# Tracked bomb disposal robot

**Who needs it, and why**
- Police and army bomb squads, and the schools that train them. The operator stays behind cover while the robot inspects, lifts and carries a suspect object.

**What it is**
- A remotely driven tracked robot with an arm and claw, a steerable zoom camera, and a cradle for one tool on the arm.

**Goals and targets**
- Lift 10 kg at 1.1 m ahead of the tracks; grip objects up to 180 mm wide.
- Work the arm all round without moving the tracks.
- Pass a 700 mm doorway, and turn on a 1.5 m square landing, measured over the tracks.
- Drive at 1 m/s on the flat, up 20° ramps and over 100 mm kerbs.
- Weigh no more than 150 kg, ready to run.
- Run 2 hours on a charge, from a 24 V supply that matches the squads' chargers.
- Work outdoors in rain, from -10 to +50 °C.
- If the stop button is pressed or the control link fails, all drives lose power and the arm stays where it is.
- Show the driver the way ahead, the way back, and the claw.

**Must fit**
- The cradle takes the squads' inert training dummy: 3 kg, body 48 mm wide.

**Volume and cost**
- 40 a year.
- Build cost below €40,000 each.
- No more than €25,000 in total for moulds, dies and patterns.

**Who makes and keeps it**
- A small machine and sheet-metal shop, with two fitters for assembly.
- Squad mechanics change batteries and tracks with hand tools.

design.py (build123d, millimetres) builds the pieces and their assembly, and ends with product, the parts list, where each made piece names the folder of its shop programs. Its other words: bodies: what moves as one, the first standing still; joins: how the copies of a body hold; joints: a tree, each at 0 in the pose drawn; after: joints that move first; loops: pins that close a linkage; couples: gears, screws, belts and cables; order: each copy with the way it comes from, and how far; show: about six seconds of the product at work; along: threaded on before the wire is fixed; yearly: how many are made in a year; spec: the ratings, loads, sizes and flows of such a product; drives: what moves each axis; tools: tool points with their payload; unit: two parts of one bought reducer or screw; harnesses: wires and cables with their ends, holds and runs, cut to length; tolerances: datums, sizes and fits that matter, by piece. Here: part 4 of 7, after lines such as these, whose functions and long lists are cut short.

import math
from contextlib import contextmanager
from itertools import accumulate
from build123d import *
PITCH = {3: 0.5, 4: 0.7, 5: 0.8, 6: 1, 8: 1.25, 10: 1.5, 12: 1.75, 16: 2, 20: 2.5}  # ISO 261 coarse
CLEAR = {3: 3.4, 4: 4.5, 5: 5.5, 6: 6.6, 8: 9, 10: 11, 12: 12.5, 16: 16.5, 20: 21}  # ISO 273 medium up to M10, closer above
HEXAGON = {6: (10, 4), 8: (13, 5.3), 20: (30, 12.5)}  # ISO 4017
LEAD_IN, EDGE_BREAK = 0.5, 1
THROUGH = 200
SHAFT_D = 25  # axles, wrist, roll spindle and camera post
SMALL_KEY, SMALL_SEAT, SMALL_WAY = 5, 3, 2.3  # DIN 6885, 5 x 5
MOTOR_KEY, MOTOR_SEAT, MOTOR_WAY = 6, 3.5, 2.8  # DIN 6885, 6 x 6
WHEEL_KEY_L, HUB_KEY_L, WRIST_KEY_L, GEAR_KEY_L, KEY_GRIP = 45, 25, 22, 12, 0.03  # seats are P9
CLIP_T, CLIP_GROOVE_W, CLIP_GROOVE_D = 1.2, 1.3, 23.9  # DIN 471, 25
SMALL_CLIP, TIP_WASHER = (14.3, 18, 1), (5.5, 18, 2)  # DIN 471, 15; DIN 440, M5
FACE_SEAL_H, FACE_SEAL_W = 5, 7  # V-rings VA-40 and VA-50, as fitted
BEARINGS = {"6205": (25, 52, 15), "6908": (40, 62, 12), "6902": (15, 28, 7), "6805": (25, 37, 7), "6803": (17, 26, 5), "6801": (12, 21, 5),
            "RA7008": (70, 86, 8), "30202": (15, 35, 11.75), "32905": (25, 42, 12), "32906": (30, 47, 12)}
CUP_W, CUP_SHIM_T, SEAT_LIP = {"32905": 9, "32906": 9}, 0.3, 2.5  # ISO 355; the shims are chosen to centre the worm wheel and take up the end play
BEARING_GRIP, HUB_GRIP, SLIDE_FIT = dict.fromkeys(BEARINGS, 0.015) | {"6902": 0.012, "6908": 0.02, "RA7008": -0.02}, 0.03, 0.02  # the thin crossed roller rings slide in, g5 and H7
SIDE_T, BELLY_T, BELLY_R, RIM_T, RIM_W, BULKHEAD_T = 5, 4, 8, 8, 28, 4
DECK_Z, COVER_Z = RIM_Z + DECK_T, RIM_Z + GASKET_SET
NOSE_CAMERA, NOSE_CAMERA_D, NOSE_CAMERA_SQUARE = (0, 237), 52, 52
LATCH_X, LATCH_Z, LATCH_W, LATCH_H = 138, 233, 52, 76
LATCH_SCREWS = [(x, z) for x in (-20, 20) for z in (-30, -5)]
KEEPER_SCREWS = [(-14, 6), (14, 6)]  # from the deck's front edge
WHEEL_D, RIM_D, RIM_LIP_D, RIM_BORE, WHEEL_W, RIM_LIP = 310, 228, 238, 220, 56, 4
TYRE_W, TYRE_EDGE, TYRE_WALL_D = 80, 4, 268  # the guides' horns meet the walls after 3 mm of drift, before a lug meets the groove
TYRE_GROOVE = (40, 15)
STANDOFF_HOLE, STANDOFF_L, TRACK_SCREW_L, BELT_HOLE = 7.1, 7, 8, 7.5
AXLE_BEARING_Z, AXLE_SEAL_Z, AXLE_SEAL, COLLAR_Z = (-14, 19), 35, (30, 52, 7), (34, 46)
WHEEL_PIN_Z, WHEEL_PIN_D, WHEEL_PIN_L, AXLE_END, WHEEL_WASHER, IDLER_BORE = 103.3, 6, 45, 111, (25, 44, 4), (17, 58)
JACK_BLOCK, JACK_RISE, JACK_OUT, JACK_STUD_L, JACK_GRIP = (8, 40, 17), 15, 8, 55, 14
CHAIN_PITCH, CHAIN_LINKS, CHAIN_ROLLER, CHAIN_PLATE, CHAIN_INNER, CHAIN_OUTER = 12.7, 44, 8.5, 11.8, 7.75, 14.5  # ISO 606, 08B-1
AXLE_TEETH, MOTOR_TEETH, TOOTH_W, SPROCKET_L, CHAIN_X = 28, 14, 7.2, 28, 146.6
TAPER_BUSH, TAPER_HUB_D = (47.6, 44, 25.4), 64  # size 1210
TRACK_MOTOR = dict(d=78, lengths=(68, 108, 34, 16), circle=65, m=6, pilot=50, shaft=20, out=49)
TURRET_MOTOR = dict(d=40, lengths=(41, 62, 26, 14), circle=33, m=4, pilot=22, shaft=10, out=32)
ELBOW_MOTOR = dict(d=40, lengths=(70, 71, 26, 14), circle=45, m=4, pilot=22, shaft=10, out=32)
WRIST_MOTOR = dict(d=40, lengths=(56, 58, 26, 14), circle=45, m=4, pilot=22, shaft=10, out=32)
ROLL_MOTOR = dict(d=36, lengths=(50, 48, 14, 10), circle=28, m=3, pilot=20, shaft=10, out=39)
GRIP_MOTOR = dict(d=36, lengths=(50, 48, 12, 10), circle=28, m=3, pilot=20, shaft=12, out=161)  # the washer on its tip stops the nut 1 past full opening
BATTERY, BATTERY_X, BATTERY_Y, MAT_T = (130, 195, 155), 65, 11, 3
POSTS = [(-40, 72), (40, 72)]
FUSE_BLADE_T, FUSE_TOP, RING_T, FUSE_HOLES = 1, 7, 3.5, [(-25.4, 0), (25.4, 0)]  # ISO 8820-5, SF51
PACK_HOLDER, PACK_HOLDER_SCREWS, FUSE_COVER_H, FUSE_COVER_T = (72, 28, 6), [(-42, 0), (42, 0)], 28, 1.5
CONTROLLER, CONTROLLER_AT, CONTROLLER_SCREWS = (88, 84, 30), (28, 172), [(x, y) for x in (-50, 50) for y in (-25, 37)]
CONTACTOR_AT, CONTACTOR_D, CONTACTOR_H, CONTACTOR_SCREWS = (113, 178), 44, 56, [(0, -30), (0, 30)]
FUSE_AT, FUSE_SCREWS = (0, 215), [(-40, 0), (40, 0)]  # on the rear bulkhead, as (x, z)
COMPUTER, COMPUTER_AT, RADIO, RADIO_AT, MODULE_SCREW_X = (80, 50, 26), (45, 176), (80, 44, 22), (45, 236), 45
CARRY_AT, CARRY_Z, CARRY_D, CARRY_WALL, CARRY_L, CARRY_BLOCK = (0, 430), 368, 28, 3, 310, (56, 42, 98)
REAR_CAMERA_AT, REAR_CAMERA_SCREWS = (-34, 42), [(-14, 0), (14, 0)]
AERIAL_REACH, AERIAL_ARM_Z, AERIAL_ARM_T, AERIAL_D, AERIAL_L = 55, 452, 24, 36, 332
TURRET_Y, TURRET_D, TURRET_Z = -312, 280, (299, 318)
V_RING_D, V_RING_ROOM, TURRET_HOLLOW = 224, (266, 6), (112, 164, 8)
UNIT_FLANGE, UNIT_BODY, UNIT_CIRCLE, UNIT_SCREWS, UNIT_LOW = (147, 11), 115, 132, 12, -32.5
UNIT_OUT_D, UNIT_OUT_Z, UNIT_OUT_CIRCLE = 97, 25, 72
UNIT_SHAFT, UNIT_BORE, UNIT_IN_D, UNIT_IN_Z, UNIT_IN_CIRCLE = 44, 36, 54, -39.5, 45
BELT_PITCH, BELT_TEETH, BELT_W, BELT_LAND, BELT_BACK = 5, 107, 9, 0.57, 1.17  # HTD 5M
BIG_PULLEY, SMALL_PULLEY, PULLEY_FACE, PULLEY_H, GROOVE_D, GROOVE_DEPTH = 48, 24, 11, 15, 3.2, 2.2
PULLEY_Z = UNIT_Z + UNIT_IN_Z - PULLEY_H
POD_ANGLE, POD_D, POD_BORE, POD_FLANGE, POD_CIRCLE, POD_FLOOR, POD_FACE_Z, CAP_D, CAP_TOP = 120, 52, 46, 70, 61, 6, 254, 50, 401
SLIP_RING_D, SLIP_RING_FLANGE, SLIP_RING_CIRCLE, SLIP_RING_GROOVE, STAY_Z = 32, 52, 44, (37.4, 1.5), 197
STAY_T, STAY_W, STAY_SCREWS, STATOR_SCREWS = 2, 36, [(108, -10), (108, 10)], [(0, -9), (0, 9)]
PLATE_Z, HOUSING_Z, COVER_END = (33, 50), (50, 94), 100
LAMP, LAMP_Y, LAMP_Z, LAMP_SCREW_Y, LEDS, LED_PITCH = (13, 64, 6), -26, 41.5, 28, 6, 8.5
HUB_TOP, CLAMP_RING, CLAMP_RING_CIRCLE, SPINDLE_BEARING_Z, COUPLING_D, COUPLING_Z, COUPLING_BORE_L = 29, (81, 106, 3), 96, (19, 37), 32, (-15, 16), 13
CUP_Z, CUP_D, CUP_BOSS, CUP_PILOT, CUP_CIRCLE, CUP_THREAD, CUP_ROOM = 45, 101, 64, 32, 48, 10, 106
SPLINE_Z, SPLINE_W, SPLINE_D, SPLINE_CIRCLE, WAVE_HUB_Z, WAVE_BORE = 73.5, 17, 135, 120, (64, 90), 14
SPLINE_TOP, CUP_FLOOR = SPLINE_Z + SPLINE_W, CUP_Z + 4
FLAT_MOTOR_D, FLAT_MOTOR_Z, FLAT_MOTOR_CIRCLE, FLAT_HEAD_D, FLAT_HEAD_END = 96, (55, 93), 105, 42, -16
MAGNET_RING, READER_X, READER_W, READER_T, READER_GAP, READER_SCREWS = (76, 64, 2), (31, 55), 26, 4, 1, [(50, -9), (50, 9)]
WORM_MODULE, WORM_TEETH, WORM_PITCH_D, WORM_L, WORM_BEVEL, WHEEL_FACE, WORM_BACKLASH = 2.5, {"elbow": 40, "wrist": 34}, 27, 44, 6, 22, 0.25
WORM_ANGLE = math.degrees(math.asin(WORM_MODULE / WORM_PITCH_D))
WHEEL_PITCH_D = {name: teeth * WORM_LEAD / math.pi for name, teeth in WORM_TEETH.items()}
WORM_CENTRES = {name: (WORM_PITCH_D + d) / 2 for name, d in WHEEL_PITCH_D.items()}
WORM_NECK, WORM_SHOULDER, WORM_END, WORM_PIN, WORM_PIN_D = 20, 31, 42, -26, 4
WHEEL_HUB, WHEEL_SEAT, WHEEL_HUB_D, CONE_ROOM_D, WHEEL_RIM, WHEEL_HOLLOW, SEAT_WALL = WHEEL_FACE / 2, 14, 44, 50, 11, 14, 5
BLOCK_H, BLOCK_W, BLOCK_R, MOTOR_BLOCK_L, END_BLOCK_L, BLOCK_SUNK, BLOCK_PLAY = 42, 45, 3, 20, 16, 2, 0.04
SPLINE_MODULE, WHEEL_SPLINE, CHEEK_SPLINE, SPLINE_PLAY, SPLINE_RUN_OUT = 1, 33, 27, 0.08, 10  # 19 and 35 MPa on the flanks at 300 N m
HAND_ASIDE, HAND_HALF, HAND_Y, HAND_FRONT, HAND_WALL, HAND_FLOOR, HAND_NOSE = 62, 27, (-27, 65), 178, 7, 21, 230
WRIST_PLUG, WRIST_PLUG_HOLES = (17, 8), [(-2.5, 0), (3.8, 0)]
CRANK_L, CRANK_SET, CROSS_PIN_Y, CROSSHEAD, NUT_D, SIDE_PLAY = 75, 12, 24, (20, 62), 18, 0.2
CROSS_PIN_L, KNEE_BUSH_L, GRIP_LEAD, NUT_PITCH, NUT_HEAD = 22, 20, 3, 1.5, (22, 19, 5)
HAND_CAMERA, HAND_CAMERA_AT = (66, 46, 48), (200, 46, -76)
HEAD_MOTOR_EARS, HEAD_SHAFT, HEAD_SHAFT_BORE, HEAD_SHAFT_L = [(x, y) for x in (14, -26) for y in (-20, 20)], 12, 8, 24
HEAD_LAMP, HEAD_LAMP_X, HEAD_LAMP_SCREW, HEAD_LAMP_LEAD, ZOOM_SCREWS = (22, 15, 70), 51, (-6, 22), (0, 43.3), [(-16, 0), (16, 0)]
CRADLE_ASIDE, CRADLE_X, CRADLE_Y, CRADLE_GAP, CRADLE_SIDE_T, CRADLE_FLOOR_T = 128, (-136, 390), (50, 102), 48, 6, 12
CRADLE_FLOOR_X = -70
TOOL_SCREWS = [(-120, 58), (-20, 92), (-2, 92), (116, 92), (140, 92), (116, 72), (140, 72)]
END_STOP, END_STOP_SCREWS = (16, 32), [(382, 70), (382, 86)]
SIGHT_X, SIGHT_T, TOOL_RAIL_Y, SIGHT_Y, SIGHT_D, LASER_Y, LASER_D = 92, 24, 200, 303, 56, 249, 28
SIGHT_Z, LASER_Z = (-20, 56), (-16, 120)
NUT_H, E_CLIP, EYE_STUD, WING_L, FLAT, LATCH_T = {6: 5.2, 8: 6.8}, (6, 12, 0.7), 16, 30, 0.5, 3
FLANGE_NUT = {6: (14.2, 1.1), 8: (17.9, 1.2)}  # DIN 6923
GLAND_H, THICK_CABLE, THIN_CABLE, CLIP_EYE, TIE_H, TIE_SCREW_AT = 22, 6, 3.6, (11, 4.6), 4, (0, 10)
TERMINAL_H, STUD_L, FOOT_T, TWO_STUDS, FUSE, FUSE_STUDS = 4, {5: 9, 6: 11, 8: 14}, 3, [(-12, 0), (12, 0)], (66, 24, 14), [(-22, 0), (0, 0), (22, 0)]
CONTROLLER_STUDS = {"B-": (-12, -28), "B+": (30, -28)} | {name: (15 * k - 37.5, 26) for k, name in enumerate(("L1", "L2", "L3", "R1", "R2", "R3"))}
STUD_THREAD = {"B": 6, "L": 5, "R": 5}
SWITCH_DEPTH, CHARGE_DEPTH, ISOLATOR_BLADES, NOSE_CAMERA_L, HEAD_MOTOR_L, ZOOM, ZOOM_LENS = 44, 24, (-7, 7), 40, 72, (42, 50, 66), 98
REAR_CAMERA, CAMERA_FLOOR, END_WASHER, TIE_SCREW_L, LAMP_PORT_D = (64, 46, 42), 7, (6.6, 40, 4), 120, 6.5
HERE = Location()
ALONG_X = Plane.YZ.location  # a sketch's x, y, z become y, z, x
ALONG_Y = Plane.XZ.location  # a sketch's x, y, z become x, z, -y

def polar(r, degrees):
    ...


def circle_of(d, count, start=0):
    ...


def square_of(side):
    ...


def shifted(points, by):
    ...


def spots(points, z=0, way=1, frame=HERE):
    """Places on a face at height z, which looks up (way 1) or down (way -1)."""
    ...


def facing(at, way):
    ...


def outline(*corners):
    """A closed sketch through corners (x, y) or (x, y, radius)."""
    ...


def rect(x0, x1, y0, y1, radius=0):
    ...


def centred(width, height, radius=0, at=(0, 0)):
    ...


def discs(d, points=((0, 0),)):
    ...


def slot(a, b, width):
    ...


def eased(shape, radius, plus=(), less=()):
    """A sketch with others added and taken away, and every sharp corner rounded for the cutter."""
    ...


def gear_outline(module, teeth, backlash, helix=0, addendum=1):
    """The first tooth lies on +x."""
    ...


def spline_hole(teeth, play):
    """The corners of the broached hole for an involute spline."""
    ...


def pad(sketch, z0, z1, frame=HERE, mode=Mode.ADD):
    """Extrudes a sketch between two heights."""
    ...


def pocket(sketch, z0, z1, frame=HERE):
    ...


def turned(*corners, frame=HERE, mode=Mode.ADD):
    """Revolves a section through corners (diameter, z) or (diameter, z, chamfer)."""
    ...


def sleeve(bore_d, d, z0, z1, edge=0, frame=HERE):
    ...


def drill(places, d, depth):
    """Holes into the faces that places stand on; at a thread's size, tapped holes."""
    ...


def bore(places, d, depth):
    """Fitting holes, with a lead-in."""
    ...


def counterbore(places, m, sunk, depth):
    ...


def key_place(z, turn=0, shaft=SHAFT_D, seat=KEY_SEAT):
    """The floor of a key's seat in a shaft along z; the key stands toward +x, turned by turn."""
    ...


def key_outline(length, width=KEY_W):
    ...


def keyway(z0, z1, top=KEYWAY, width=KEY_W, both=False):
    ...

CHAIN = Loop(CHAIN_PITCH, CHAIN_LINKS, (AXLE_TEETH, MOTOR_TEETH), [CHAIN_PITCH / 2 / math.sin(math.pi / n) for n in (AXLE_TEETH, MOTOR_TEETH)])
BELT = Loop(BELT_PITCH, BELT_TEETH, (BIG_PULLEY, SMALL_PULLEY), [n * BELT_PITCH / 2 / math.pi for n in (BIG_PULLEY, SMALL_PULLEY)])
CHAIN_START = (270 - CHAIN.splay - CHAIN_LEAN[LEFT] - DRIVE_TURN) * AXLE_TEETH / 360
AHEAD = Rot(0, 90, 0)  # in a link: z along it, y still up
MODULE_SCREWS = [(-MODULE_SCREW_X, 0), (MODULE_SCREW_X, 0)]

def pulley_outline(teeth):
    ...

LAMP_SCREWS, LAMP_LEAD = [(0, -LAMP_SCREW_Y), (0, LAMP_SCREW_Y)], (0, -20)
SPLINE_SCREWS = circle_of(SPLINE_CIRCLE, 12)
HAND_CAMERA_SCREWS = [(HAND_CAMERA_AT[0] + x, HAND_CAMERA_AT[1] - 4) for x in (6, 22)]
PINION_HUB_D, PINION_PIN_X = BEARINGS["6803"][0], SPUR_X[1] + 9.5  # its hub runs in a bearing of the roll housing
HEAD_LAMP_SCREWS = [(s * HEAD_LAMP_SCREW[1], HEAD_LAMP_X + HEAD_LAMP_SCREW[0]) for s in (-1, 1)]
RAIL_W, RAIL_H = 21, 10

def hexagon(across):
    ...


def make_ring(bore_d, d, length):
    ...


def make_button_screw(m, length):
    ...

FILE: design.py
def make_countersunk_screw(m, length):
    with BuildPart() as screw:
        turned((0, -length), (m, -length, m / 10), (m, -0.62 * m), (2.24 * m, 0), (0, 0))
        pocket(hexagon(0.6 * m), -m / 3, 0)
    return screw.part


def make_set_screw(m, length):
    with BuildPart() as screw:
        turned((0, -length), (m, -length, m / 8), (m, 0), (0, 0))
        pocket(hexagon(m / 2), -m / 2, 0)
    return screw.part


def make_bolt(m, length):
    with BuildPart() as bolt:
        turned((0, -length), (m, -length, m / 10), (m, 0), (0, 0))
        pad(hexagon(HEXAGON[m][0]), 0, HEXAGON[m][1])
    return bolt.part


def make_jack_stud():
    with BuildPart() as rod:
        sleeve(0, 8, -JACK_STUD_L, 0, 0.8)
    return rod.part

def make_nut(m=8):
    with BuildPart() as nut:
        pad(hexagon(HEXAGON[m][0]), 0, NUT_H[m])
        drill(spots([(0, 0)], NUT_H[m]), m, NUT_H[m])
    return nut.part


def make_lock_nut():
    with BuildPart() as nut:
        add(make_nut())
        turned((8, 0), (12.2, 0), (10.4, 2.4), (8, 2.4), frame=Pos(0, 0, NUT_H[8]))
    return nut.part


def make_flange_nut(m):
    d, rim = FLANGE_NUT[m]
    with BuildPart() as nut:
        turned((0, 0), (d, 0), (d, rim), (0, 3 * rim))
        pad(hexagon(HEXAGON[m][0]), 0, m)
        drill(spots([(0, 0)], m), m, m)
    return nut.part


def make_track_screw():
    with BuildPart() as screw:
        add(make_button_screw(5, TRACK_SCREW_L + 1).moved(Pos(0, 0, 1)))
        sleeve(0, 20, 0, 1)
    return screw.part


def race_d(size):
    bore_d, d, _ = BEARINGS[size]
    return bore_d + (d - bore_d) * (0.32 if size[0] == "6" else 0.45)


def make_inner_ring(size):
    return make_ring(BEARINGS[size][0], race_d(size), BEARINGS[size][2])


def make_outer_ring(size):
    _, d, width = BEARINGS[size]
    with BuildPart() as ring:
        sleeve(race_d(size) + 0.5, d, width - CUP_W.get(size, width), width)
    return ring.part


def make_cup_shim(size):
    d = BEARINGS[size][1]
    return make_ring(d - 2 * SEAT_LIP, d - 0.1, CUP_SHIM_T)


def make_key(width, height, length):
    with BuildPart() as key:
        pad(key_outline(length, width), 0, height)
    return key.part


def make_circlip():
    with BuildPart() as clip:
        pad(discs(28.6, [(0, 0.6)]), 0, CLIP_T)
        pad(rect(-6, 6, -16, 0, 2), 0, CLIP_T)
        for cut in (discs(CLIP_GROOVE_D), rect(-2, 2, -17, 0), discs(2, [(-4, -13.8), (4, -13.8)])):
            pocket(cut, 0, CLIP_T)
    return clip.part


def make_small_circlip():
    groove, d, thick = SMALL_CLIP
    with BuildPart() as clip:
        sleeve(groove, d, 0, thick)
        pocket(rect(-1, 1, -d, 0), 0, thick)
    return clip.part


def make_e_clip():
    with BuildPart() as clip:
        sleeve(*E_CLIP[:2], 0, E_CLIP[2])
        pocket(rect(0, E_CLIP[1], -2.6, 2.6), 0, E_CLIP[2])
    return clip.part


def make_spring_pin(d, length):
    with BuildPart() as pin:
        sleeve(0.6 * d, d, -length / 2, length / 2, d / 20)
        pocket(rect(0, d, -0.3, 0.3), -length, length)
    return pin.part


PIN_RING_R, PIN_RING_WIRE, PIN_RING_Z, PIN_RING_GAP = 19, 2.5, 4.5, 4


def make_wheel_pin():
    """Lies along x."""
    with BuildPart() as pin:
        turned((0, PIN_RING_R - WHEEL_PIN_L), (WHEEL_PIN_D, PIN_RING_R - WHEEL_PIN_L, 1), (WHEEL_PIN_D, PIN_RING_R), (0, PIN_RING_R), frame=AHEAD)
        pad(rect(SHAFT_D / 2, PIN_RING_R + 4, -5, 5, 2), -WHEEL_PIN_D / 2, 7)
        add(make_pin_ring(), mode=Mode.SUBTRACT)
    return pin.part


def make_pin_ring():
    """Its two ends stand in the pin's head. Drawn snapped down round the axle's end."""
    with BuildPart() as hoop:
        with Locations((0, 0, PIN_RING_Z)):
            Torus(PIN_RING_R, PIN_RING_WIRE / 2)
        pocket(rect(0, 2 * PIN_RING_R, -PIN_RING_GAP / 2, PIN_RING_GAP / 2), 0, 2 * PIN_RING_Z)
    return hoop.part


def make_eye_bolt():
    with BuildPart() as eye:
        turned((0, -EYE_STUD), (8, -EYE_STUD, 0.8), (8, 0), (20, 0), (20, 3), (11, 6), (0, 6))
        with Locations(Pos(0, 0, 20) * Rot(0, 90, 0)):
            Torus(15.5, 4)
    return eye.part


def make_wing_screw(length=WING_L):
    with BuildPart() as screw:
        turned((0, -length), (6, -length, 0.6), (6, 0), (13, 0), (11, 8), (0, 8))
        pad(outline((-4, 1), (4, 1), (19, 9, 4), (13, 19, 4), (0, 6), (-13, 19, 4), (-19, 9, 4)), -1.6, 1.6, ALONG_Y)
    return screw.part


def make_gland(cable_d):
    with BuildPart() as gland:
        turned((0, -8), (12, -8), (12, 5.5), (16.8, 5.5), (16.8, 16), (12, GLAND_H), (0, GLAND_H))
        pad(hexagon(15), 0, 3.5)
        drill(spots([(0, 0)], GLAND_H), cable_d, THROUGH)
    return gland.part


def make_cable_clip():
    """The screw stands on the origin; the cable runs along y."""
    with BuildPart() as clip:
        pad(discs(THICK_CABLE + 3, [CLIP_EYE]), -5, 5, ALONG_Y)
        pad(rect(-5, CLIP_EYE[0], 0, 2), -5, 5, ALONG_Y)
        pocket(discs(THICK_CABLE, [CLIP_EYE]), -5, 5, ALONG_Y)
        drill(spots([(0, 0)], 2), CLEAR[4], 2)
    return clip.part


def make_tie_mount():
    with BuildPart() as mount:
        pad(centred(12, 12, 2), 0, 1.2)
        pad(centred(7, 4), 0, TIE_H)
        pocket(centred(4, 4), 1.2, TIE_H - 1.2)
    return mount.part


def make_tie_saddle():
    """The cable runs along y, over the origin."""
    with BuildPart() as saddle:
        pad(slot((0, 0), TIE_SCREW_AT, 12), 0, 2)
        pad(centred(9, 6), 0, TIE_H + 1)
        pocket(centred(5, 6), 2, TIE_H - 0.5)
        drill(spots([TIE_SCREW_AT], 2), CLEAR[4], 2)
    return saddle.part


def make_shaft_seal():
    shaft, d, width = AXLE_SEAL
    with BuildPart() as seal:
        turned((shaft, 1), (shaft + 5, 1), (shaft + 5, width - 2), (d - 4, width - 2), (d - 4, 0), (d, 0, LEAD_IN), (d, width), (shaft + 2, width), (shaft, 2))
    return seal.part


def make_v_ring():
    """Drawn as it sits, stretched over the turret plate, its lip pressed on the deck."""
    free, top = V_RING_D - 0.1, TURRET_Z[0] + V_RING_ROOM[1] - DECK_Z
    with BuildPart() as seal:
        turned((free, 2), (V_RING_D + 3, 2), (V_RING_D + 11, -0.3), (V_RING_D + 14, -0.3), (V_RING_D + 5, 3.5), (V_RING_D + 11, 3.5), (V_RING_D + 10, top), (free, top))
    return seal.part


def make_face_seal(hub_d):
    """A V-ring as it sits, stretched over its hub, its lip pressed on the face z = 0."""
    free, outer = hub_d - 0.1, hub_d + 2 * FACE_SEAL_H
    with BuildPart() as seal:
        turned((free, 2.2), (hub_d + 2, 2.2), (outer - 3, -0.3), (outer, -0.3), (hub_d + 4, 3.3), (outer, 3.3), (outer - 1, FACE_SEAL_W), (free, FACE_SEAL_W))
    return seal.part


def make_grommet(hole, wall, bore_d, lips=()):
    """Lines a hole that runs from z = 0 to wall; lips are the heights of its flanges."""
    with BuildPart() as grommet:
        sleeve(bore_d, hole + 0.3, 0, wall)
        for z in lips:
            sleeve(bore_d, 1.25 * hole + 1, z, z + 1.5, 0.4)
    return grommet.part


def make_tube_plug():
    ribs, skirt = CARRY_D - 2 * CARRY_WALL + 0.8, CARRY_D - 0.7
    with BuildPart() as plug:
        turned((0, -12), (ribs, -12, 1), (ribs, 0), (skirt, 0), (skirt, -12), (CARRY_D + 4, -12, 1), (CARRY_D + 4, 1, 1), (CARRY_D - 12, 7), (0, 7))
    return plug.part


def make_rubber_cap():
    inside = CAP_D - 1.4
    with BuildPart() as cap:
        turned((0, 0), (inside, 0), (inside, -28, LEAD_IN), (inside + 5, -28), (inside + 5, -20), (inside + 7, -20), (inside + 7, 3, 2), (0, 3))
    return cap.part


def make_buffer():
    with BuildPart() as buffer:
        turned((0, -10), (6, -10, 0.6), (6, 0), (20, 0), (20, 25, 2), (0, 25))
    return buffer.part


def make_grease_nipple():
    with BuildPart() as nipple:
        turned((0, -5), (6, -5, 0.6), (6, 0), (0, 0))
        pad(hexagon(7), 0, 3)
        turned((0, 1.5), (2, 1.5), (5.5, 3), (0, 3), mode=Mode.SUBTRACT)
    return nipple.part


def make_wrist_plug():
    with BuildPart() as plug:
        sleeve(0, WRIST_PLUG[0] + 1.5, -WRIST_PLUG[1], 0, LEAD_IN)
        for at, d in zip(WRIST_PLUG_HOLES, (THICK_CABLE, THIN_CABLE)):
            drill(spots([at]), d, WRIST_PLUG[1])
    return plug.part


def make_breather():
    with BuildPart() as breather:
        turned((0, -5), (6, -5, 0.6), (6, 12), (9, 12), (9, 22, 1), (0, 22))
        pad(hexagon(10), 0, 4)
    return breather.part


def make_vent():
    with BuildPart() as vent:
        turned((0, -7), (6, -7, 0.6), (6, 0), (11, 0), (11, 6, 1), (0, 6))
    return vent.part


# ======== Bought drives ========


def make_tyre():
    half, (groove, depth) = WHEEL_W / 2, TYRE_GROOVE
    side = [(RIM_D, half), (RIM_LIP_D + 2, half), (TYRE_WALL_D, TYRE_W / 2), (WHEEL_D, TYRE_W / 2, TYRE_EDGE), (WHEEL_D, groove / 2), (WHEEL_D - 2 * depth, groove / 2)]
    with BuildPart() as tyre:
        turned(*[(d, -z, *edge) for d, z, *edge in side], *side[::-1])
    return tyre.part


def worm_wheel(joint):
    """An aluminium bronze rim on a steel hub. Its flanks wrap round the worm; they are drawn helical within the throat"""
    half, pitch_d = WHEEL_FACE / 2, WHEEL_PITCH_D[joint]
    twist = math.degrees(WHEEL_FACE * math.tan(math.radians(WORM_ANGLE)) / (pitch_d / 2))
    teeth = gear_outline(WORM_MODULE, WORM_TEETH[joint], WORM_BACKLASH, WORM_ANGLE, 1.3).face().moved(Pos(0, 0, -half) * Rot(0, 0, -twist / 2))
    with BuildPart() as wheel:
        add(Solid.extrude_linear_with_rotation(teeth, (0, 0, -half), (0, 0, WHEEL_FACE), twist))
        Torus(WORM_CENTRES[joint], WORM_PITCH_D / 2 - WORM_MODULE, rotation=(0, 0, 180 / WORM_TEETH[joint]), mode=Mode.SUBTRACT)
        pad(discs(MAGNET_RING[1] - 0.05), 0, half + MAGNET_RING[2])
        pocket(discs(pitch_d - 2 * WHEEL_RIM), -half, WHEEL_HOLLOW - half)
        pocket(discs(CONE_ROOM_D), WHEEL_HUB, WHEEL_SEAT)
        pad(discs(WHEEL_HUB_D), -WHEEL_HUB, WHEEL_HUB)
    return wheel.part


def make_elbow_worm_wheel():
    with BuildPart() as wheel:
        add(worm_wheel("elbow"))
        pocket(outline(*spline_hole(WHEEL_SPLINE, 0)), -WHEEL_HUB, WHEEL_HUB)
    return wheel.part


def make_worm_wheel():
    with BuildPart() as wheel:
        add(worm_wheel("wrist"))
        for way in (-1, 1):
            bore(spots([(0, 0)], way * WHEEL_HUB, way), SHAFT_D - 0.03, WHEEL_HUB)
        keyway(-WHEEL_HUB, WHEEL_HUB, both=True)
    return wheel.part


def chain_sprocket(k, *hub):
    """A roller's seat lies on +x; hub is the section from the teeth's upper face round to the lower."""
    teeth, r, seat, flank = CHAIN.teeth[k], CHAIN.radii[k], CHAIN_ROLLER / 2 + 0.05, 32
    apex = r - seat / math.sin(math.radians(flank))
    gap = outline((apex, 0, seat), *shifted([polar(18, -flank), polar(18, flank)], (apex, 0)))
    with BuildPart() as sprocket:
        turned((2 * r + 7, 0), (2 * r + 7, TOOTH_W), *hub)
        for n in range(teeth):
            pocket(gap, 0, TOOTH_W, Rot(0, 0, 360 * n / teeth))
    return sprocket.part


def make_axle_sprocket():
    large, small, length = TAPER_BUSH
    return chain_sprocket(0, (TAPER_HUB_D, TOOTH_W), (TAPER_HUB_D, length, 1), (small, length), (large, 0))


def make_taper_bush():
    """Drawn tight: its two set screws force the taper home, which presses it on sprocket and axle. They are not drawn"""
    large, small, length = TAPER_BUSH
    with BuildPart() as bush:
        turned((SHAFT_D - HUB_GRIP, 0), (large + HUB_GRIP, 0), (small + HUB_GRIP, length), (SHAFT_D - HUB_GRIP, length, LEAD_IN))
        keyway(0, length)
        pocket(rect(-large, 0, -0.8, 0.8), 0, length)
    return bush.part


SPROCKET_SET = facing((0, 20, 19), (0, 1, 0))


def make_motor_sprocket():
    with BuildPart() as sprocket:
        add(chain_sprocket(1, (40, TOOTH_W), (40, SPROCKET_L, 1), (TRACK_MOTOR["shaft"], SPROCKET_L, LEAD_IN), (TRACK_MOTOR["shaft"], 0)))
        keyway(0, SPROCKET_L, TRACK_MOTOR["shaft"] / 2 + MOTOR_WAY, MOTOR_KEY)
        drill([SPROCKET_SET], 6, 12)
    return sprocket.part


def make_chain():
    pins = [tuple(CHAIN.place(CHAIN_START + k).position)[:2] for k in range(CHAIN_LINKS)]
    inner, outer = CHAIN_INNER / 2, CHAIN_OUTER / 2
    with BuildPart() as chain:
        pad(discs(CHAIN_ROLLER, pins), -inner, inner)
        pad(discs(4.5, pins), -outer - 1, outer + 1)
        for first, z in ((0, inner), (1, outer - 1.6)):
            with BuildSketch(mode=Mode.PRIVATE) as plates:
                add([slot(pins[k - 1], pins[k], CHAIN_PLATE) for k in range(first, CHAIN_LINKS, 2)])
            for way in (-1, 1):
                pad(plates.sketch, way * z, way * (z + 1.6))
    return chain.part


def make_timing_belt():
    with BuildSketch() as teeth:
        add([slot((0, 0), (0, GROOVE_D / 2 - GROOVE_DEPTH - BELT_LAND), GROOVE_D - 0.4).moved(BELT.place(k)) for k in range(BELT_TEETH)])
    with BuildPart() as belt:
        pad(BELT.band(BELT_BACK), 0, BELT_W)
        pocket(BELT.band(-BELT_LAND), 0, BELT_W)
        pad(teeth.sketch, 0, BELT_W)
        pad(BELT.band(BELT_BACK), 0, BELT_W, mode=Mode.INTERSECT)
    return belt.part


PULLEY_SET = facing((11, 0, 16), (1, 0, 0))


def make_motor_pulley():
    with BuildPart() as pulley:
        pad(pulley_outline(SMALL_PULLEY), 0, PULLEY_FACE)
        for z in (-1, PULLEY_FACE):
            pad(discs(42), z, z + 1)
        pad(discs(22), 0, 20)
        drill(spots([(0, 0)], 20), TURRET_MOTOR["shaft"], THROUGH)
        drill([PULLEY_SET], 5, 8)
    return pulley.part


def motor_screws(motor, z=0):
    return spots(circle_of(motor["circle"], 4, 45), z)


def make_gearmotor(motor):
    """Gearhead, motor, brake and encoder behind the mounting face, z = 0."""
    d, ends = motor["d"], list(accumulate(motor["lengths"], initial=0))
    with BuildPart() as case:
        for k, (near, far) in enumerate(zip(ends, ends[1:])):
            if far > near:
                sleeve(0, d - (0, 1, 0.4, 3)[k], -far, -near, LEAD_IN)
        if motor["circle"] > d:
            pad(centred(d, d, 2), -10, 0)
        turned((0, 0), (motor["pilot"] - 0.1, 0), (motor["pilot"] - 0.1, 2, LEAD_IN), (0, 2))
        drill(spots([(0, 0)], 2), motor["shaft"] + 0.1, 22)
        pocket(discs(motor["shaft"] + 4.1), -20, -16)
        drill(motor_screws(motor), motor["m"], 2.5 * motor["m"])
    return case.part


def shaft_flat(d, z0, z1):
    pocket(rect(d / 2 - FLAT, d, -d, d), z0, z1)


def shaft_key(d, z, length, size=SMALL_KEY, seat=SMALL_SEAT):
    pad(key_outline(length, size), 0, size, key_place(z, shaft=d, seat=seat))


PIN_HOLES = {"worm": WORM_SHOULDER + MOTOR_BLOCK_L + WORM_PIN, "pinion": PINION_PIN_X - HAND_FRONT + HAND_WALL}


def make_gearmotor_shaft(motor, end):
    d, out = motor["shaft"], motor["out"]
    with BuildPart() as shaft:
        turned((0, -20), (d + 4, -20), (d + 4, -16), (d, -16), (d, out, LEAD_IN), (0, out))
        if end == "key":
            shaft_key(d, out - SPROCKET_L / 2, HUB_KEY_L, MOTOR_KEY, MOTOR_SEAT)
        elif end == "flat":
            shaft_flat(d, 6, out)
        elif end in PIN_HOLES:
            drill([facing((d / 2, 0, PIN_HOLES[end]), (1, 0, 0))], WORM_PIN_D, d)
        else:
            drill([Pos(0, 0, out)], 5, 12)
    return shaft.part


def make_lead_nut():
    """Screws into the crosshead from the tips' side; its head takes the force of closing."""
    d, flats, thick = NUT_HEAD
    with BuildPart() as nut:
        turned((0, -CROSSHEAD[0]), (NUT_D, -CROSSHEAD[0], 1), (NUT_D, 0), (d, 0), (d, thick), (0, thick))
        for turn in (0, 180):
            pocket(rect(flats / 2, d, -d, d), 0, thick, Rot(0, 0, turn))
        drill(spots([(0, 0)], thick), GRIP_MOTOR["shaft"], THROUGH)
    return nut.part


FLAT_MOTOR_FEET, FLAT_FOOT_T = circle_of(FLAT_MOTOR_CIRCLE, 4, 30), 9


def make_shoulder_motor():
    with BuildPart() as case:
        sleeve(0, FLAT_MOTOR_D, -FLAT_MOTOR_Z[1], -FLAT_MOTOR_Z[0], 1)
        sleeve(0, FLAT_HEAD_D, -FLAT_MOTOR_Z[0] - 2, FLAT_HEAD_END, 2)
        for x, y in FLAT_MOTOR_FEET:
            pad(slot((0.92 * x, 0.92 * y), (x, y), 10), -PLATE_Z[1] - FLAT_FOOT_T, -PLATE_Z[1])
        drill(spots(FLAT_MOTOR_FEET, -PLATE_Z[1]), CLEAR[4], FLAT_FOOT_T)
        drill(spots([(0, 0)], FLAT_HEAD_END), WAVE_BORE + 0.1, 25)
    return case.part


def make_shoulder_motor_shaft():
    tip = COUPLING_Z[0] + COUPLING_BORE_L - 0.5
    with BuildPart() as shaft:
        sleeve(0, WAVE_BORE, FLAT_HEAD_END - 25, tip, LEAD_IN)
        shaft_key(WAVE_BORE, tip - GEAR_KEY_L / 2 - 1, GEAR_KEY_L)
    return shaft.part


COUPLING_SET = facing((0, COUPLING_D / 2, COUPLING_Z[1] - 5), (0, 1, 0))


def make_shaft_coupling():
    with BuildPart() as coupling:
        sleeve(0, COUPLING_D, *COUPLING_Z, LEAD_IN)
        for z, way in zip(COUPLING_Z, (-1, 1)):
            bore(spots([(0, 0)], z, way), WAVE_BORE, COUPLING_BORE_L)
            keyway(z, z - way * COUPLING_BORE_L, WAVE_BORE / 2 + SMALL_WAY, SMALL_KEY)
        drill([COUPLING_SET], 5, COUPLING_D / 2)
    return coupling.part


def make_flexspline():
    with BuildPart() as cup:
        turned((CUP_PILOT, CUP_Z), (CUP_D, CUP_Z, 1), (CUP_D, SPLINE_TOP), (CUP_D - 3, SPLINE_TOP), (CUP_D - 3, CUP_Z + 1.5), (CUP_BOSS, CUP_Z + 1.5), (CUP_BOSS, CUP_FLOOR), (CUP_PILOT, CUP_FLOOR))
        drill(spots(circle_of(CUP_CIRCLE, 8), CUP_FLOOR), CLEAR[CUP_THREAD], CUP_FLOOR - CUP_Z)
    return cup.part


def make_circular_spline():
    with BuildPart() as ring:
        sleeve(CUP_D + 0.4, SPLINE_D, SPLINE_Z, SPLINE_TOP, LEAD_IN)
        drill(spots(SPLINE_SCREWS, SPLINE_TOP), CLEAR[6], SPLINE_W)
    return ring.part


def make_wave_generator():
    with BuildPart() as cam:
        sleeve(WAVE_BORE, 32, *WAVE_HUB_Z, LEAD_IN)
        sleeve(24, CUP_D - 3.2, SPLINE_Z + 1, WAVE_HUB_Z[1], LEAD_IN)
        keyway(*WAVE_HUB_Z, WAVE_BORE / 2 + SMALL_WAY, SMALL_KEY)
    return cam.part


UNIT_FLANGE_SCREWS = spots(circle_of(UNIT_CIRCLE, UNIT_SCREWS), 0, -1)
UNIT_OUT_SCREWS = spots(circle_of(UNIT_OUT_CIRCLE, UNIT_SCREWS), UNIT_OUT_Z)
UNIT_IN_SCREWS = spots(circle_of(UNIT_IN_CIRCLE, 6), UNIT_IN_Z, -1)


def make_turret_reducer():
    flange, flange_t = UNIT_FLANGE
    with BuildPart() as housing:
        turned((UNIT_SHAFT + 0.1, UNIT_LOW), (UNIT_BODY, UNIT_LOW, 2), (UNIT_BODY, 0), (flange, 0), (flange, flange_t), (UNIT_BODY, flange_t), (UNIT_BODY, UNIT_OUT_Z - 5, LEAD_IN),
               (UNIT_OUT_D + 0.1, UNIT_OUT_Z - 5), (UNIT_OUT_D + 0.1, 0), (UNIT_SHAFT + 0.1, 0))
        drill(UNIT_FLANGE_SCREWS, CLEAR[5], flange_t)
    return housing.part


def make_turret_reducer_output():
    with BuildPart() as ring:
        sleeve(UNIT_SHAFT + 0.1, UNIT_OUT_D - 0.03, 0, UNIT_OUT_Z, LEAD_IN)
        drill(UNIT_OUT_SCREWS, 5, 10)
    return ring.part


def make_turret_reducer_input():
    with BuildPart() as shaft:
        turned((UNIT_BORE, UNIT_IN_Z), (UNIT_IN_D - 0.03, UNIT_IN_Z, LEAD_IN), (UNIT_IN_D - 0.03, UNIT_LOW - 0.5), (UNIT_SHAFT, UNIT_LOW - 0.5), (UNIT_SHAFT, UNIT_OUT_Z), (UNIT_BORE, UNIT_OUT_Z))
        drill(UNIT_IN_SCREWS, 4, 6)
    return shaft.part


SLIP_RING_SEAM = PULLEY_Z - 5 - TURRET_Z[1]  # from the turret plate's top


def make_slip_ring_rotor():
    with BuildPart() as rotor:
        turned((0, SLIP_RING_SEAM - 8), (12, SLIP_RING_SEAM - 8), (12, SLIP_RING_SEAM), (SLIP_RING_D, SLIP_RING_SEAM), (SLIP_RING_D, 0), (SLIP_RING_FLANGE, 0), (SLIP_RING_FLANGE, 3), (0, 3))
        drill(spots(circle_of(SLIP_RING_CIRCLE, 3), 3), CLEAR[3], 3)
    return rotor.part


def make_slip_ring_stator():
    with BuildPart() as stator:
        sleeve(0, SLIP_RING_D, STAY_Z - TURRET_Z[1], SLIP_RING_SEAM, LEAD_IN)
        drill(spots([(0, 0)], SLIP_RING_SEAM), 12.1, 8.5)
        drill(spots(STATOR_SCREWS, STAY_Z - TURRET_Z[1], -1), 3, 8)
    return stator.part


def make_head_motor():
    with BuildPart() as case:
        pad(rect(-29, 17, -16, 16, 4), -24, 0)
        for x in {x for x, _ in HEAD_MOTOR_EARS}:
            pad(slot((x, -20), (x, 20), 6), -3, 0)
        pad(discs(23, [(4, -12)]), -HEAD_MOTOR_L, 0, ALONG_X)
        drill(spots(HEAD_MOTOR_EARS), CLEAR[3], 3)
        drill([HERE], HEAD_SHAFT + 0.1, 24)
    return case.part


def make_head_motor_shaft():
    with BuildPart() as shaft:
        sleeve(HEAD_SHAFT_BORE, HEAD_SHAFT, -24, HEAD_SHAFT_L, LEAD_IN)
        shaft_flat(HEAD_SHAFT, 10, HEAD_SHAFT_L)
    return shaft.part


def make_angle_reader():
    with BuildPart() as reader:
        pad(rect(*READER_X, -READER_W / 2, READER_W / 2, 4), 0, READER_T)
        drill(spots(READER_SCREWS, READER_T), CLEAR[3], READER_T)
    return reader.part


# ======== Bought electrics and fittings ========


def terminals(points, z, m, frame=HERE):
    """Studs on collars; a ring terminal lies TERMINAL_H above z. Only the nuts of batteries and pack fuse are drawn"""
    pad(discs(2 * m, points), z, z + TERMINAL_H, frame)
    pad(discs(m, points), z, z + TERMINAL_H + STUD_L[m], frame)


def footed_box(size, screws):
    length, width, height = size
    with BuildPart() as box:
        pad(centred(2 * max(x for x, _ in screws) + 10, width, 3), 0, FOOT_T)
        pad(centred(length, width, 3), 0, height)
        drill(spots(screws, FOOT_T), CLEAR[4], FOOT_T)
    return box.part


def make_battery():
    with BuildPart() as battery:
        pad(centred(*BATTERY[:2], 5), 0, BATTERY[2])
        fillet(battery.faces().sort_by(Axis.Z)[-1].edges(), 3)
        pocket(centred(70, 100, 6), BATTERY[2] - 26, BATTERY[2])
        pad(centred(18, 104), BATTERY[2] - 6, BATTERY[2])  # the handle
        terminals(POSTS, BATTERY[2], 6)
    return battery.part


def make_track_controller():
    with BuildPart() as controller:
        add(footed_box(CONTROLLER, CONTROLLER_SCREWS))
        for name, at in CONTROLLER_STUDS.items():
            terminals([at], CONTROLLER[2], STUD_THREAD[name[0]])
    return controller.part


def make_contactor():
    with BuildPart() as contactor:
        pad(slot(*CONTACTOR_SCREWS, 12), 0, FOOT_T)
        sleeve(0, CONTACTOR_D, 0, CONTACTOR_H, 1)
        terminals(TWO_STUDS, CONTACTOR_H, 6)
        drill(spots(CONTACTOR_SCREWS, FOOT_T), CLEAR[4], FOOT_T)
    return contactor.part


def make_fuse_holder():
    with BuildPart() as holder:
        add(footed_box(FUSE, FUSE_SCREWS))
        terminals(FUSE_STUDS, FUSE[2], 6)
    return holder.part


def make_pack_fuse():
    with BuildPart() as fuse:
        pad(centred(68.6, 16.2, 3), 0, FUSE_BLADE_T)
        pad(centred(29, 19, 2), -3.5, FUSE_TOP)
        pocket(discs(8.7, FUSE_HOLES), 0, FUSE_BLADE_T)
    return fuse.part


def make_pack_fuse_holder():
    with BuildPart() as holder:
        add(footed_box(PACK_HOLDER, PACK_HOLDER_SCREWS))
        terminals(FUSE_HOLES, PACK_HOLDER[2], 8)
        add(make_fuse_cover(), mode=Mode.SUBTRACT)
    return holder.part


def make_fuse_cover():
    """Open at both ends for the leads; its two beads click into the holder's sides."""
    length, half, wall = PACK_HOLDER[0], PACK_HOLDER[1] / 2, FUSE_COVER_T
    side = [(half + wall, FUSE_COVER_H, 3), (half + wall, 1), (half, 1), (half - 0.7, 3), (half, 4), (half, FUSE_COVER_H - wall, 1.5)]
    with BuildPart() as cover:
        pad(outline(*side[::-1], *[(-y, *rest) for y, *rest in side]), -length / 2, length / 2, ALONG_X)
        pad(centred(wall, 2 * half + wall), PACK_HOLDER[2] + TERMINAL_H + FUSE_TOP, FUSE_COVER_H - wall + 0.1)  # parts the two studs
    return cover.part


def make_computer():
    return footed_box(COMPUTER, MODULE_SCREWS)


def make_radio():
    return footed_box(RADIO, MODULE_SCREWS)


def make_stop_button():
    with BuildPart() as button:
        turned((0, -SWITCH_DEPTH), (21, -SWITCH_DEPTH), (21, -14), (22, -14), (22, 0), (30, 0), (30, 12), (20, 12), (20, 18), (40, 18), (40, 30, 4), (0, 30))
    return button.part


def make_isolator():
    with BuildPart() as switch:
        turned((0, -SWITCH_DEPTH), (21, -SWITCH_DEPTH), (21, -14), (22, -14), (22, 0), (44, 0), (44, 12, 2), (0, 12))
        pad(slot((0, -16), (0, 16), 10), 12, 28)
        for x in ISOLATOR_BLADES:
            pad(centred(2, 12, at=(x, 0)), -SWITCH_DEPTH - 16, -SWITCH_DEPTH)
    return switch.part


def make_charge_socket():
    with BuildPart() as socket:
        turned((0, -CHARGE_DEPTH), (21, -CHARGE_DEPTH), (21, -14), (22, -14), (22, 0), (30, 0), (30, 3), (26, 3), (26, 14, 2), (0, 14))
    return socket.part


def make_panel_nut():
    with BuildPart() as nut:
        pad(hexagon(28), 0, 5)
        drill(spots([(0, 0)], 5), 22, 5)
    return nut.part


def camera_face(d, z):
    """A lens in a ring of lamps, sunk in a face of this diameter."""
    drill(spots([(0, 0)], z), d - 6, 3)
    sleeve(0.22 * d, 0.34 * d, z - 3, z - 0.5)
    pad(discs(0.11 * d, circle_of(0.64 * d, 12)), z - 3, z - 1)


def make_drive_camera():
    with BuildPart() as camera:
        pad(centred(NOSE_CAMERA_SQUARE + 12, NOSE_CAMERA_SQUARE + 12, 6), -BELLY_T - 8, -BELLY_T)
        sleeve(0, NOSE_CAMERA_D, -NOSE_CAMERA_L, 2, LEAD_IN)
        camera_face(NOSE_CAMERA_D, 2)
        drill(spots(square_of(NOSE_CAMERA_SQUARE), -BELLY_T), 5, 8)
    return camera.part


def make_sight_camera():
    with BuildPart() as camera:
        turned((0, SIGHT_Z[0]), (SIGHT_D, SIGHT_Z[0], 4), (SIGHT_D, SIGHT_T), (SIGHT_D + 14, SIGHT_T, 1), (SIGHT_D + 14, SIGHT_Z[1], 2), (0, SIGHT_Z[1]))
        camera_face(SIGHT_D + 6, SIGHT_Z[1])
    return camera.part


def make_pointer():
    with BuildPart() as laser:
        turned((0, LASER_Z[0]), (LASER_D, LASER_Z[0], 2), (LASER_D, SIGHT_T), (LASER_D + 6, SIGHT_T), (LASER_D + 6, SIGHT_T + 8), (LASER_D, SIGHT_T + 8), (LASER_D, LASER_Z[1], 2), (0, LASER_Z[1]))
        drill(spots([(0, 0)], LASER_Z[1]), 10, 3)
    return laser.part


def make_rear_camera():
    width, depth, height = REAR_CAMERA
    with BuildPart() as camera:
        pad(centred(width, depth, 5), 0, height)
        pad(centred(width + 4, depth + 10, 5, (0, 4)), height, height + 2)
        sleeve(14, 24, -depth / 2 - 6, 0, frame=Pos(0, 0, height / 2) * ALONG_Y)
        drill(spots(REAR_CAMERA_SCREWS, 0, -1), 4, 9)
    return camera.part


def make_claw_camera():
    (length, height, width), (x, y, z) = HAND_CAMERA, HAND_CAMERA_AT
    front = Pos(x + length / 2, y, z) * AHEAD
    with BuildPart() as camera:
        pad(centred(width, height, 3), -length, 0, front)
        drill([front], 18, 4)
        drill(spots(square_of(26), frame=front), 7, 1.5)
        counterbore(spots(HAND_CAMERA_SCREWS, z - width / 2, -1), 4, width - CAMERA_FLOOR, width)
    return camera.part


def make_zoom_camera():
    with BuildPart() as camera:
        pad(centred(*ZOOM[:2], 3), 0, ZOOM[2])
        turned((0, ZOOM[2]), (44, ZOOM[2]), (44, ZOOM_LENS, 1), (36, ZOOM_LENS), (20, ZOOM_LENS - 5), (0, ZOOM_LENS - 4))
        drill(spots(ZOOM_SCREWS, 0, -1), 4, 8)
    return camera.part


def make_cheek_lamp():
    with BuildPart() as lamp:
        pad(centred(*LAMP[:2], 5), 0, LAMP[2])
        for k in range(LEDS):
            turned((0, LAMP[2]), (7, LAMP[2]), (7, LAMP[2] + 3, 2), (0, LAMP[2] + 3), frame=Pos(0, LED_PITCH * (k - (LEDS - 1) / 2)))
        drill(spots(LAMP_SCREWS, LAMP[2]), CLEAR[3], LAMP[2])
    return lamp.part


def make_head_lamp():
    depth, width, height = HEAD_LAMP
    with BuildPart() as lamp:
        pad(centred(height, depth, 2, (0, HEAD_LAMP_X)), 0, width)
        for x in (-16, 16):
            pocket(slot((x - 10, width / 2), (x + 10, width / 2), 8), -HEAD_LAMP_X - depth / 2, 1.5 - HEAD_LAMP_X - depth / 2, ALONG_Y)
        counterbore(spots(HEAD_LAMP_SCREWS, width), 3, 3, width)
    return lamp.part

def make_antenna():
    with BuildPart() as antenna:
        turned((0, -AERIAL_ARM_T), (16, -AERIAL_ARM_T, 1), (16, 0), (AERIAL_D - 4, 0), (AERIAL_D - 4, 22), (12, 22), (12, 52), (20, 52), (20, 70), (14, 70), (14, 90),
               (AERIAL_D + 8, 90), (AERIAL_D + 8, 104), (AERIAL_D, 104), (AERIAL_D, AERIAL_L, 2), (0, AERIAL_L))
        pad(discs(4, circle_of(AERIAL_D - 9, 3)), 22, 90)
        pad(rect(-34, 0, -6, 6, 3), 90, 104)
        add(make_button_screw(6, 10).moved(facing((-27, -6, 97), (0, -1, 0))))
    return antenna.part


def make_toggle_latch():
    """Drawn shut: base plate, lever and the claw that draws the keeper down."""
    top = DECK_Z - LATCH_Z
    with BuildPart() as latch:
        pad(centred(LATCH_W, LATCH_H, 3), 0, LATCH_T)
        pad(outline((24, 0), (24, 16, 4), (-20, 20, 20), (-76, 14, 1), (-76, 11, 1), (-34, 12, 4), (-26, 0)), -12, 12, ALONG_X)
        pad(outline((10, 10), (10, 19, 2), (top - 8, 19, 4), (top - 8, 5), (top - 12, 5), (top - 12, 13), (28, 13), (28, 10)), -10, 10, ALONG_X)
        pocket(centred(14, 22, 2, (0, -4)), 15, 22)
        drill(spots(LATCH_SCREWS, LATCH_T), CLEAR[4], LATCH_T)
    return latch.part


def make_latch_keeper():
    """Folds over the deck's front edge, which lies on the x axis."""
    with BuildPart() as keeper:
        pad(outline((10, 0), (10, LATCH_T), (-LATCH_T, LATCH_T, 2), (-LATCH_T, -24), (0, -24), (0, 0)), -LATCH_W / 2, LATCH_W / 2, ALONG_X)
        pad(outline((-1, -12), (-11, -12, 1), (-11, -16, 1), (-1, -22)), -10, 10, ALONG_X)
        drill(spots(KEEPER_SCREWS, LATCH_T), CLEAR[4], LATCH_T)
    return keeper.part


TOOL_TAPS = spots(TOOL_SCREWS, CRADLE_GAP / 2) + spots(TOOL_SCREWS, -CRADLE_GAP / 2, -1)


def make_training_tool():
    """A solid, inert dummy of the tool that the cradle carries: its outside only"""
    half, floor, lip = CRADLE_GAP / 2, CRADLE_Y[0] + CRADLE_FLOOR_T, CRADLE_Y[1]
    front, rear, rail = CRADLE_X[1] - END_STOP[0], CRADLE_X[0], TOOL_RAIL_Y - RAIL_H
    with BuildPart() as tool:
        pad(outline((rear - 26, CRADLE_Y[0]), (CRADLE_FLOOR_X - 2, CRADLE_Y[0]), (CRADLE_FLOOR_X - 2, floor), (front, floor), (front, lip), (CRADLE_X[1], lip), (CRADLE_X[1], 146, 6), (190, 156),
                    (180, rail), (-80, rail, 30), (rear - 26, 130, 20)), -half, half)
        pad(outline((-half, 0), (half, 0), (half, 165), (12, rail), (-12, rail), (-half, 165)), rear - 30, CRADLE_X[1], AHEAD, Mode.INTERSECT)
        pad(rect(-50, 170, rail, TOOL_RAIL_Y), -RAIL_W / 2, RAIL_W / 2)
        pad(discs(30, [(0, 160)]), 170, 573, AHEAD)
        drill(spots([(0, 160)], 573, frame=AHEAD), 22, 6)
        pad(outline((490, 170), (530, 170), (522, 198, 3), (500, 198, 3)), -7, 7)
        turned((0, front), (28, front), (28, 515), (40, 515), (40, 552, 3), (22, 565), (0, 565), frame=Pos(0, 117) * AHEAD)
        pad(eased(discs(44, [(0, 126)]), 2, plus=[rect(-26, 26, lip, lip + 10)]), CRADLE_X[1] - 1, CRADLE_X[1] + 6, AHEAD)
        pad(rect(150, 290, 108, 136, 4), 0, half + 2)
        pad(discs(31, [(-106, 0)]), -CRADLE_Y[0], 40, ALONG_Y)
        for y in range(-40, 20, 10):
            pad(discs(36, [(-106, 0)]), -y, -y - 8, ALONG_Y)
        pad(rect(rear - 26, rear - 1, 44, 104, 6), 0, half + 30)
        pad(discs(20, [(rear - 14, half + 20)]), -44, -6, ALONG_Y)
        sleeve(9, 22, -92, -86, frame=Pos(0, 152, half + 8) * AHEAD)
        drill(TOOL_TAPS, 4, 13)
    return tool.part


# ======== List of pieces ========

PIECES = {}


def point(place):
    return [round(v, 4) for v in place.position]


def heading(place, way=(0, 0, 1)):
    return [round(v, 6) for v in ((place * Pos(*way)).position - place.position).normalized()]


def made(material, finish, *names):
    for name in names:
        PIECES[name] = {"folder": name.lower().replace(" ", "_"), "material": material, "finish": finish}


def bought(name, sold_as, material, finish, grams, threads=(), **words):
    PIECES[name] = {"bought": sold_as, "material": material, "finish": finish, "grams": grams, **({"threads": threads} if threads else {}), **words}


def taps(places, m, depth, male=False, pitch=None):
    return [{"male": male, "d": m, "pitch": pitch or PITCH[m], "from": point(place), "to": point(place * Pos(0, 0, -depth))} for place in places]


def stud(m, length, pitch=None):
    return taps([HERE], m, length, True, pitch)


def bought_gearmotor(name, motor, sold_as, grams, shaft_threads=()):
    bought(f"{name} gearmotor", sold_as, "steel", "black paint", grams, taps(motor_screws(motor), motor["m"], 2.5 * motor["m"]))
    bought(f"{name} gearmotor shaft", sold_as, "steel", "bright steel", round(0.006 * motor["shaft"] ** 2 * (motor["out"] + 20)), shaft_threads)


ANODISED, COATED = "black anodised", "black paint"
made("aluminium 5052-H32", COATED, "Belly", "Left hull side", "Right hull side", "Bulkhead", "Battery pan", "Battery hatch", "Rear deck")
made("aluminium 5052-H32", "aluminium", "Battery strap", "Electronics tray", "Slip ring stay")
made("aluminium 5052-H32", ANODISED, "Rail cap", "Camera shelf", "Elbow cover", "Hand cover", "Pan cover", "Tower cover", "Service cover")
made("aluminium 6061-T6", COATED, "Rim", "Floor boss", "Slider cup", "Jack block")
made("aluminium 6061-T6", ANODISED, "Front deck", "Deck rail", "Axle carrier", "Sliding carrier", "Wheel", "Drive wheel", "Slot washer", "Scraper bracket", "Radio box", "Carry block", "Carry bar", "Mast", "Mast head", "Mast neck",
     "Antenna post", "Antenna arm", "Turret plate", "Rear stop", "Clamp ring", "Motor cap", "Left cheek plate", "Right cheek plate", "Reducer housing", "Shoulder motor housing", "Shoulder cover", "Reducer cover", "Left link shell",
     "Right link shell", "Left forearm shell", "Right forearm shell", "Wrist lever", "Stay rod", "Hand housing", "Roll housing", "Hand camera spacer",
     "Camera post", "Pan housing", "Tilt tower", "Tilt hub", "Camera case", "Camera bezel", "Camera back", "Cradle sleeve", "Cradle clamp", "Cradle floor", "Cradle side", "Cradle end", "Sight bracket")
made("aluminium 6061-T6", "aluminium", "Motor plate", "Motor spacer", "Turret pulley", "Motor pod", "Worm end block", "Worm motor block", "Bearing bridge", "Motor saddle", "Wrist collar", "Front stop")
made("aluminium 7075-T6", ANODISED, "Drive hub", "Cable hub", "Left elbow cheek", "Right elbow cheek", "Palm plate", "Finger bar", "Finger crank", "Crosshead")
made("aluminium 6061-T6", "#e0b020 paint", "Jaw")
made("alloy steel 42CrMo4", "zinc steel", "Idler axle", "Drive axle", "Hub liner", "Wrist shaft", "Roll spindle")
made("alloy steel 42CrMo4", "bright steel", "Worm", "Elbow shaft", "Shoulder input shaft", "Roll gear", "Roll pinion")
made("stainless steel 303", "stainless steel", "Finger pin", "Ring sleeve")
made("stainless steel 304", "stainless steel", "Foot shim")
made("phosphor bronze", "bronze", "Slipper")
made("structural steel S355", COATED, "Nose handle", "Track guide", "Ballast plate")
made("HDPE", "#d4d3cb plastic", "Sprocket ring", "Scraper")
made("PA12", "black plastic", "Chain guard", "Wire way cover")
made("rubber NR", "#3b3a37 rubber", "Track")
made("rubber NBR", "black rubber", "Battery mat", "Jaw pad")
made("foam", "black rubber", "Hatch gasket", "Deck gasket", "Strap pad", "Battery pad")  # closed-cell EPDM
made("FR4", "green plastic", "Joint driver", "Power board")

bought_gearmotor("Track", TRACK_MOTOR, "brushless planetary gear motor, 24 V 600 W, 22.5:1, with spring brake and sine-cosine encoder", 4600)
bought_gearmotor("Turret", TURRET_MOTOR, "planetary gear motor, EMC-suppressed, 24 V 80 W, 6:1, with spring brake and encoder", 850)
bought_gearmotor("Elbow", ELBOW_MOTOR, "planetary gear motor, EMC-suppressed, 24 V 150 W, 74:1, with spring brake and encoder", 1100)
bought_gearmotor("Wrist", WRIST_MOTOR, "planetary gear motor, EMC-suppressed, 24 V 60 W, 53:1, with spring brake and encoder", 850)
bought_gearmotor("Roll", ROLL_MOTOR, "planetary gear motor, EMC-suppressed, 24 V 40 W, 231:1, with 0.14 N m spring brake and multi-turn absolute encoder", 540)
GRIP_DRIVE = "lead screw gear motor, EMC-suppressed, 24 V 30 W, 33:1, Tr12x3 with plain shank, thrust bearing, thread-mount nut, 0.05 N m spring brake of 0.1 A and encoder"
bought_gearmotor("Grip", GRIP_MOTOR, GRIP_DRIVE, 510, taps([Pos(0, 0, GRIP_MOTOR["out"])], 5, 12))
bought("Lead nut", GRIP_DRIVE, "phosphor bronze", "bronze", 38, stud(NUT_D, CROSSHEAD[0], NUT_PITCH))
SHOULDER_DRIVE, HEAD_DRIVE = "flat planetary gear motor, EMC-suppressed, 24 V 200 W, 12:1, with spring brake and encoder", "hollow-shaft worm gear motor, EMC-suppressed, 24 V 10 W, 400:1, with slip clutch and an absolute encoder on the output shaft"
bought("Shoulder gearmotor", SHOULDER_DRIVE, "steel", "black paint", 1500)
bought("Shoulder gearmotor shaft", SHOULDER_DRIVE, "steel", "bright steel", 48)
bought("Head gearmotor", HEAD_DRIVE, "zinc", "zinc steel", 190)
bought("Head gearmotor shaft", HEAD_DRIVE, "steel", "bright steel", 22)
CUP_SET, HOLLOW_UNIT = "strain wave reducer cup set, size 40, 160:1, high torque", "hollow-shaft strain wave reducer, size 32, 100:1, with crossed roller output bearing"
bought("Flexspline", CUP_SET, "steel", "bright steel", 340)
bought("Circular spline", CUP_SET, "steel", "bright steel", 850)
bought("Wave generator", CUP_SET, "steel", "bright steel", 510)
bought("Turret reducer", HOLLOW_UNIT, "steel", "bright steel", 3060)
bought("Turret reducer output", HOLLOW_UNIT, "steel", "bright steel", 900, taps(UNIT_OUT_SCREWS, 5, 10))
bought("Turret reducer input", HOLLOW_UNIT, "steel", "bright steel", 400, taps(UNIT_IN_SCREWS, 4, 6))
SLIP_RING = "slip ring, 10 ways, 4 of 10 A and 2 twisted pairs, with absolute encoder, the rotor's leads potted to IP67"
bought("Slip ring rotor", SLIP_RING, "aluminium", "aluminium", 170)
bought("Slip ring stator", SLIP_RING, "aluminium", "black plastic", 60, taps(spots(STATOR_SCREWS, STAY_Z - TURRET_Z[1], -1), 3, 8))
bought("Elbow worm wheel", "throated worm wheel, module 2.5, 40 teeth, CuAl10Fe5Ni5 rim on a C45 hub, splined bore", "aluminium bronze", "bronze", 880)
bought("Worm wheel", "throated worm wheel, module 2.5, 34 teeth, CuAl10Fe5Ni5 rim on a C45 hub, bore 25 with two keyways", "aluminium bronze", "bronze", 750)
bought("Shaft coupling", "Oldham coupling 32 x 31, bores 14 with keyways, 15 N m", "aluminium", "aluminium", 50, taps([COUPLING_SET], 5, (COUPLING_D - WAVE_BORE) / 2))
bought("Magnet ring", "magnetic encoder ring 76 x 64 x 2", "steel", "dark grey plastic", 16)
bought("Angle reader", "absolute magnetic encoder read head 5 V, sealed, TTL inputs", "PA6", "black plastic", 8)
bought("Tyre", "foam-filled polyurethane tyre 310 x 80 with centre groove", "rubber", "#8e8f8c rubber", 950)
bought("Axle sprocket", "hub sprocket 08B-1, 28 teeth, hub 64 x 25.4, bored for a taper bush 1210", "steel C45", "blackened steel", 680)
bought("Taper bush", "taper clamping bush 1210, bore 25 with keyway, with its two set screws", "steel", "blackened steel", 220)
bought("Motor sprocket", "hub sprocket 08B-1, 14 teeth, hub 40 x 28, bore 20 with keyway", "steel C45", "blackened steel", 270, taps([SPROCKET_SET], 6, 10))
bought("Chain", "lube-free roller chain 08B-1 with sintered bushes, 44 links", "steel", "blackened steel", 390)
bought("Timing belt", "timing belt HTD 535-5M-9", "rubber", "black rubber", 20)
bought("Motor pulley", "timing pulley HTD 5M-9, 24 teeth, bore 10", "aluminium", "aluminium", 45, taps([PULLEY_SET], 5, 6))
bought("Shaft seal", "rotary shaft seal 30 x 52 x 7, type A, NBR", "rubber NBR", "black rubber", 16)
bought("V ring", "V-ring seal VL-220, NBR", "rubber NBR", "black rubber", 28)
bought("Hub seal", "V-ring seal VA-40, NBR", "rubber NBR", "black rubber", 4)
bought("Flange seal", "V-ring seal VA-50, NBR", "rubber NBR", "black rubber", 5)
bought("Roll seal", "rotary shaft seal 32 x 42 x 4, NBR", "rubber NBR", "black rubber", 4)
bought("Circlip", "shaft circlip DIN 471 25 x 1.2, groove 23.9 x 1.3", "spring steel", "blackened steel", 1.8, flexible=True)
bought("Small circlip", "shaft circlip DIN 471 15 x 1, groove 14.3 x 1.1", "spring steel", "blackened steel", 0.7, flexible=True)
bought("Tip washer", "washer 5.5 x 18 x 2, DIN 440, stainless", "stainless steel 304", "stainless steel", 3.6)
bought("Grease nipple", "flush grease nipple M6, DIN 3405", "steel", "zinc steel", 2, stud(6, 5))
bought("Spindle seal", "rotary shaft seal 12 x 18 x 3, NBR", "rubber NBR", "black rubber", 1)
bought("Wrist plug", "slit two-hole cable seal insert 18.5 x 8", "rubber EPDM", "black rubber", 2)
LINCH_PIN = "linch pin 6 x 45 with spring ring clip, DIN 11023, yellow zinc"
bought("Wheel pin", LINCH_PIN, "steel", "brass", 16)
bought("Pin ring", LINCH_PIN, "spring steel", "brass", 4.6, flexible=True)
bought("Track carcass", "endless woven aramid belt carcass 96 x 1.2, 2688 long, 400 N/mm, RFL-dipped and punched", "aramid fabric", "#b9a86a plastic", 310)
bought("Jack stud", "stud M8 x 55, DIN 976, A2-70, with thread lock", "stainless steel 304", "stainless steel", 18, stud(8, JACK_STUD_L))
bought("Worm pin", "slotted spring pin 4 x 18, ISO 8752", "spring steel", "blackened steel", 1.2)
bought("Pinion pin", "slotted spring pin 4 x 16, ISO 8752", "spring steel", "blackened steel", 1.1)
bought("Wheel washer", "plain washer 25 x 44 x 4, ISO 7089", "steel", "zinc steel", 32)
bought("Worm shim", "shim ring DIN 988 25 x 35 x 0.5", "steel", "bright steel", 1.8)
bought("Elbow shim", "bearing shim ring 42 x 47 x 0.3", "steel", "bright steel", 0.8)
bought("Wrist shim", "bearing shim ring 37 x 42 x 0.3", "steel", "bright steel", 0.7)
bought("End washer", "shaft end washer 6.6 x 40 x 4", "steel", "zinc steel", 38)
bought("Wheel key", "parallel key DIN6885 A 8 x 7 x 45, steel C45", "steel C45", "bright steel", 19)
bought("Hub key", "parallel key DIN6885 A 8 x 7 x 25, steel C45", "steel C45", "bright steel", 10)
bought("Wrist key", "parallel key DIN6885 A 8 x 7 x 22, steel C45", "steel C45", "bright steel", 9)
bought("Gear key", "parallel key DIN6885 A 5 x 5 x 12, steel C45", "steel C45", "bright steel", 2)
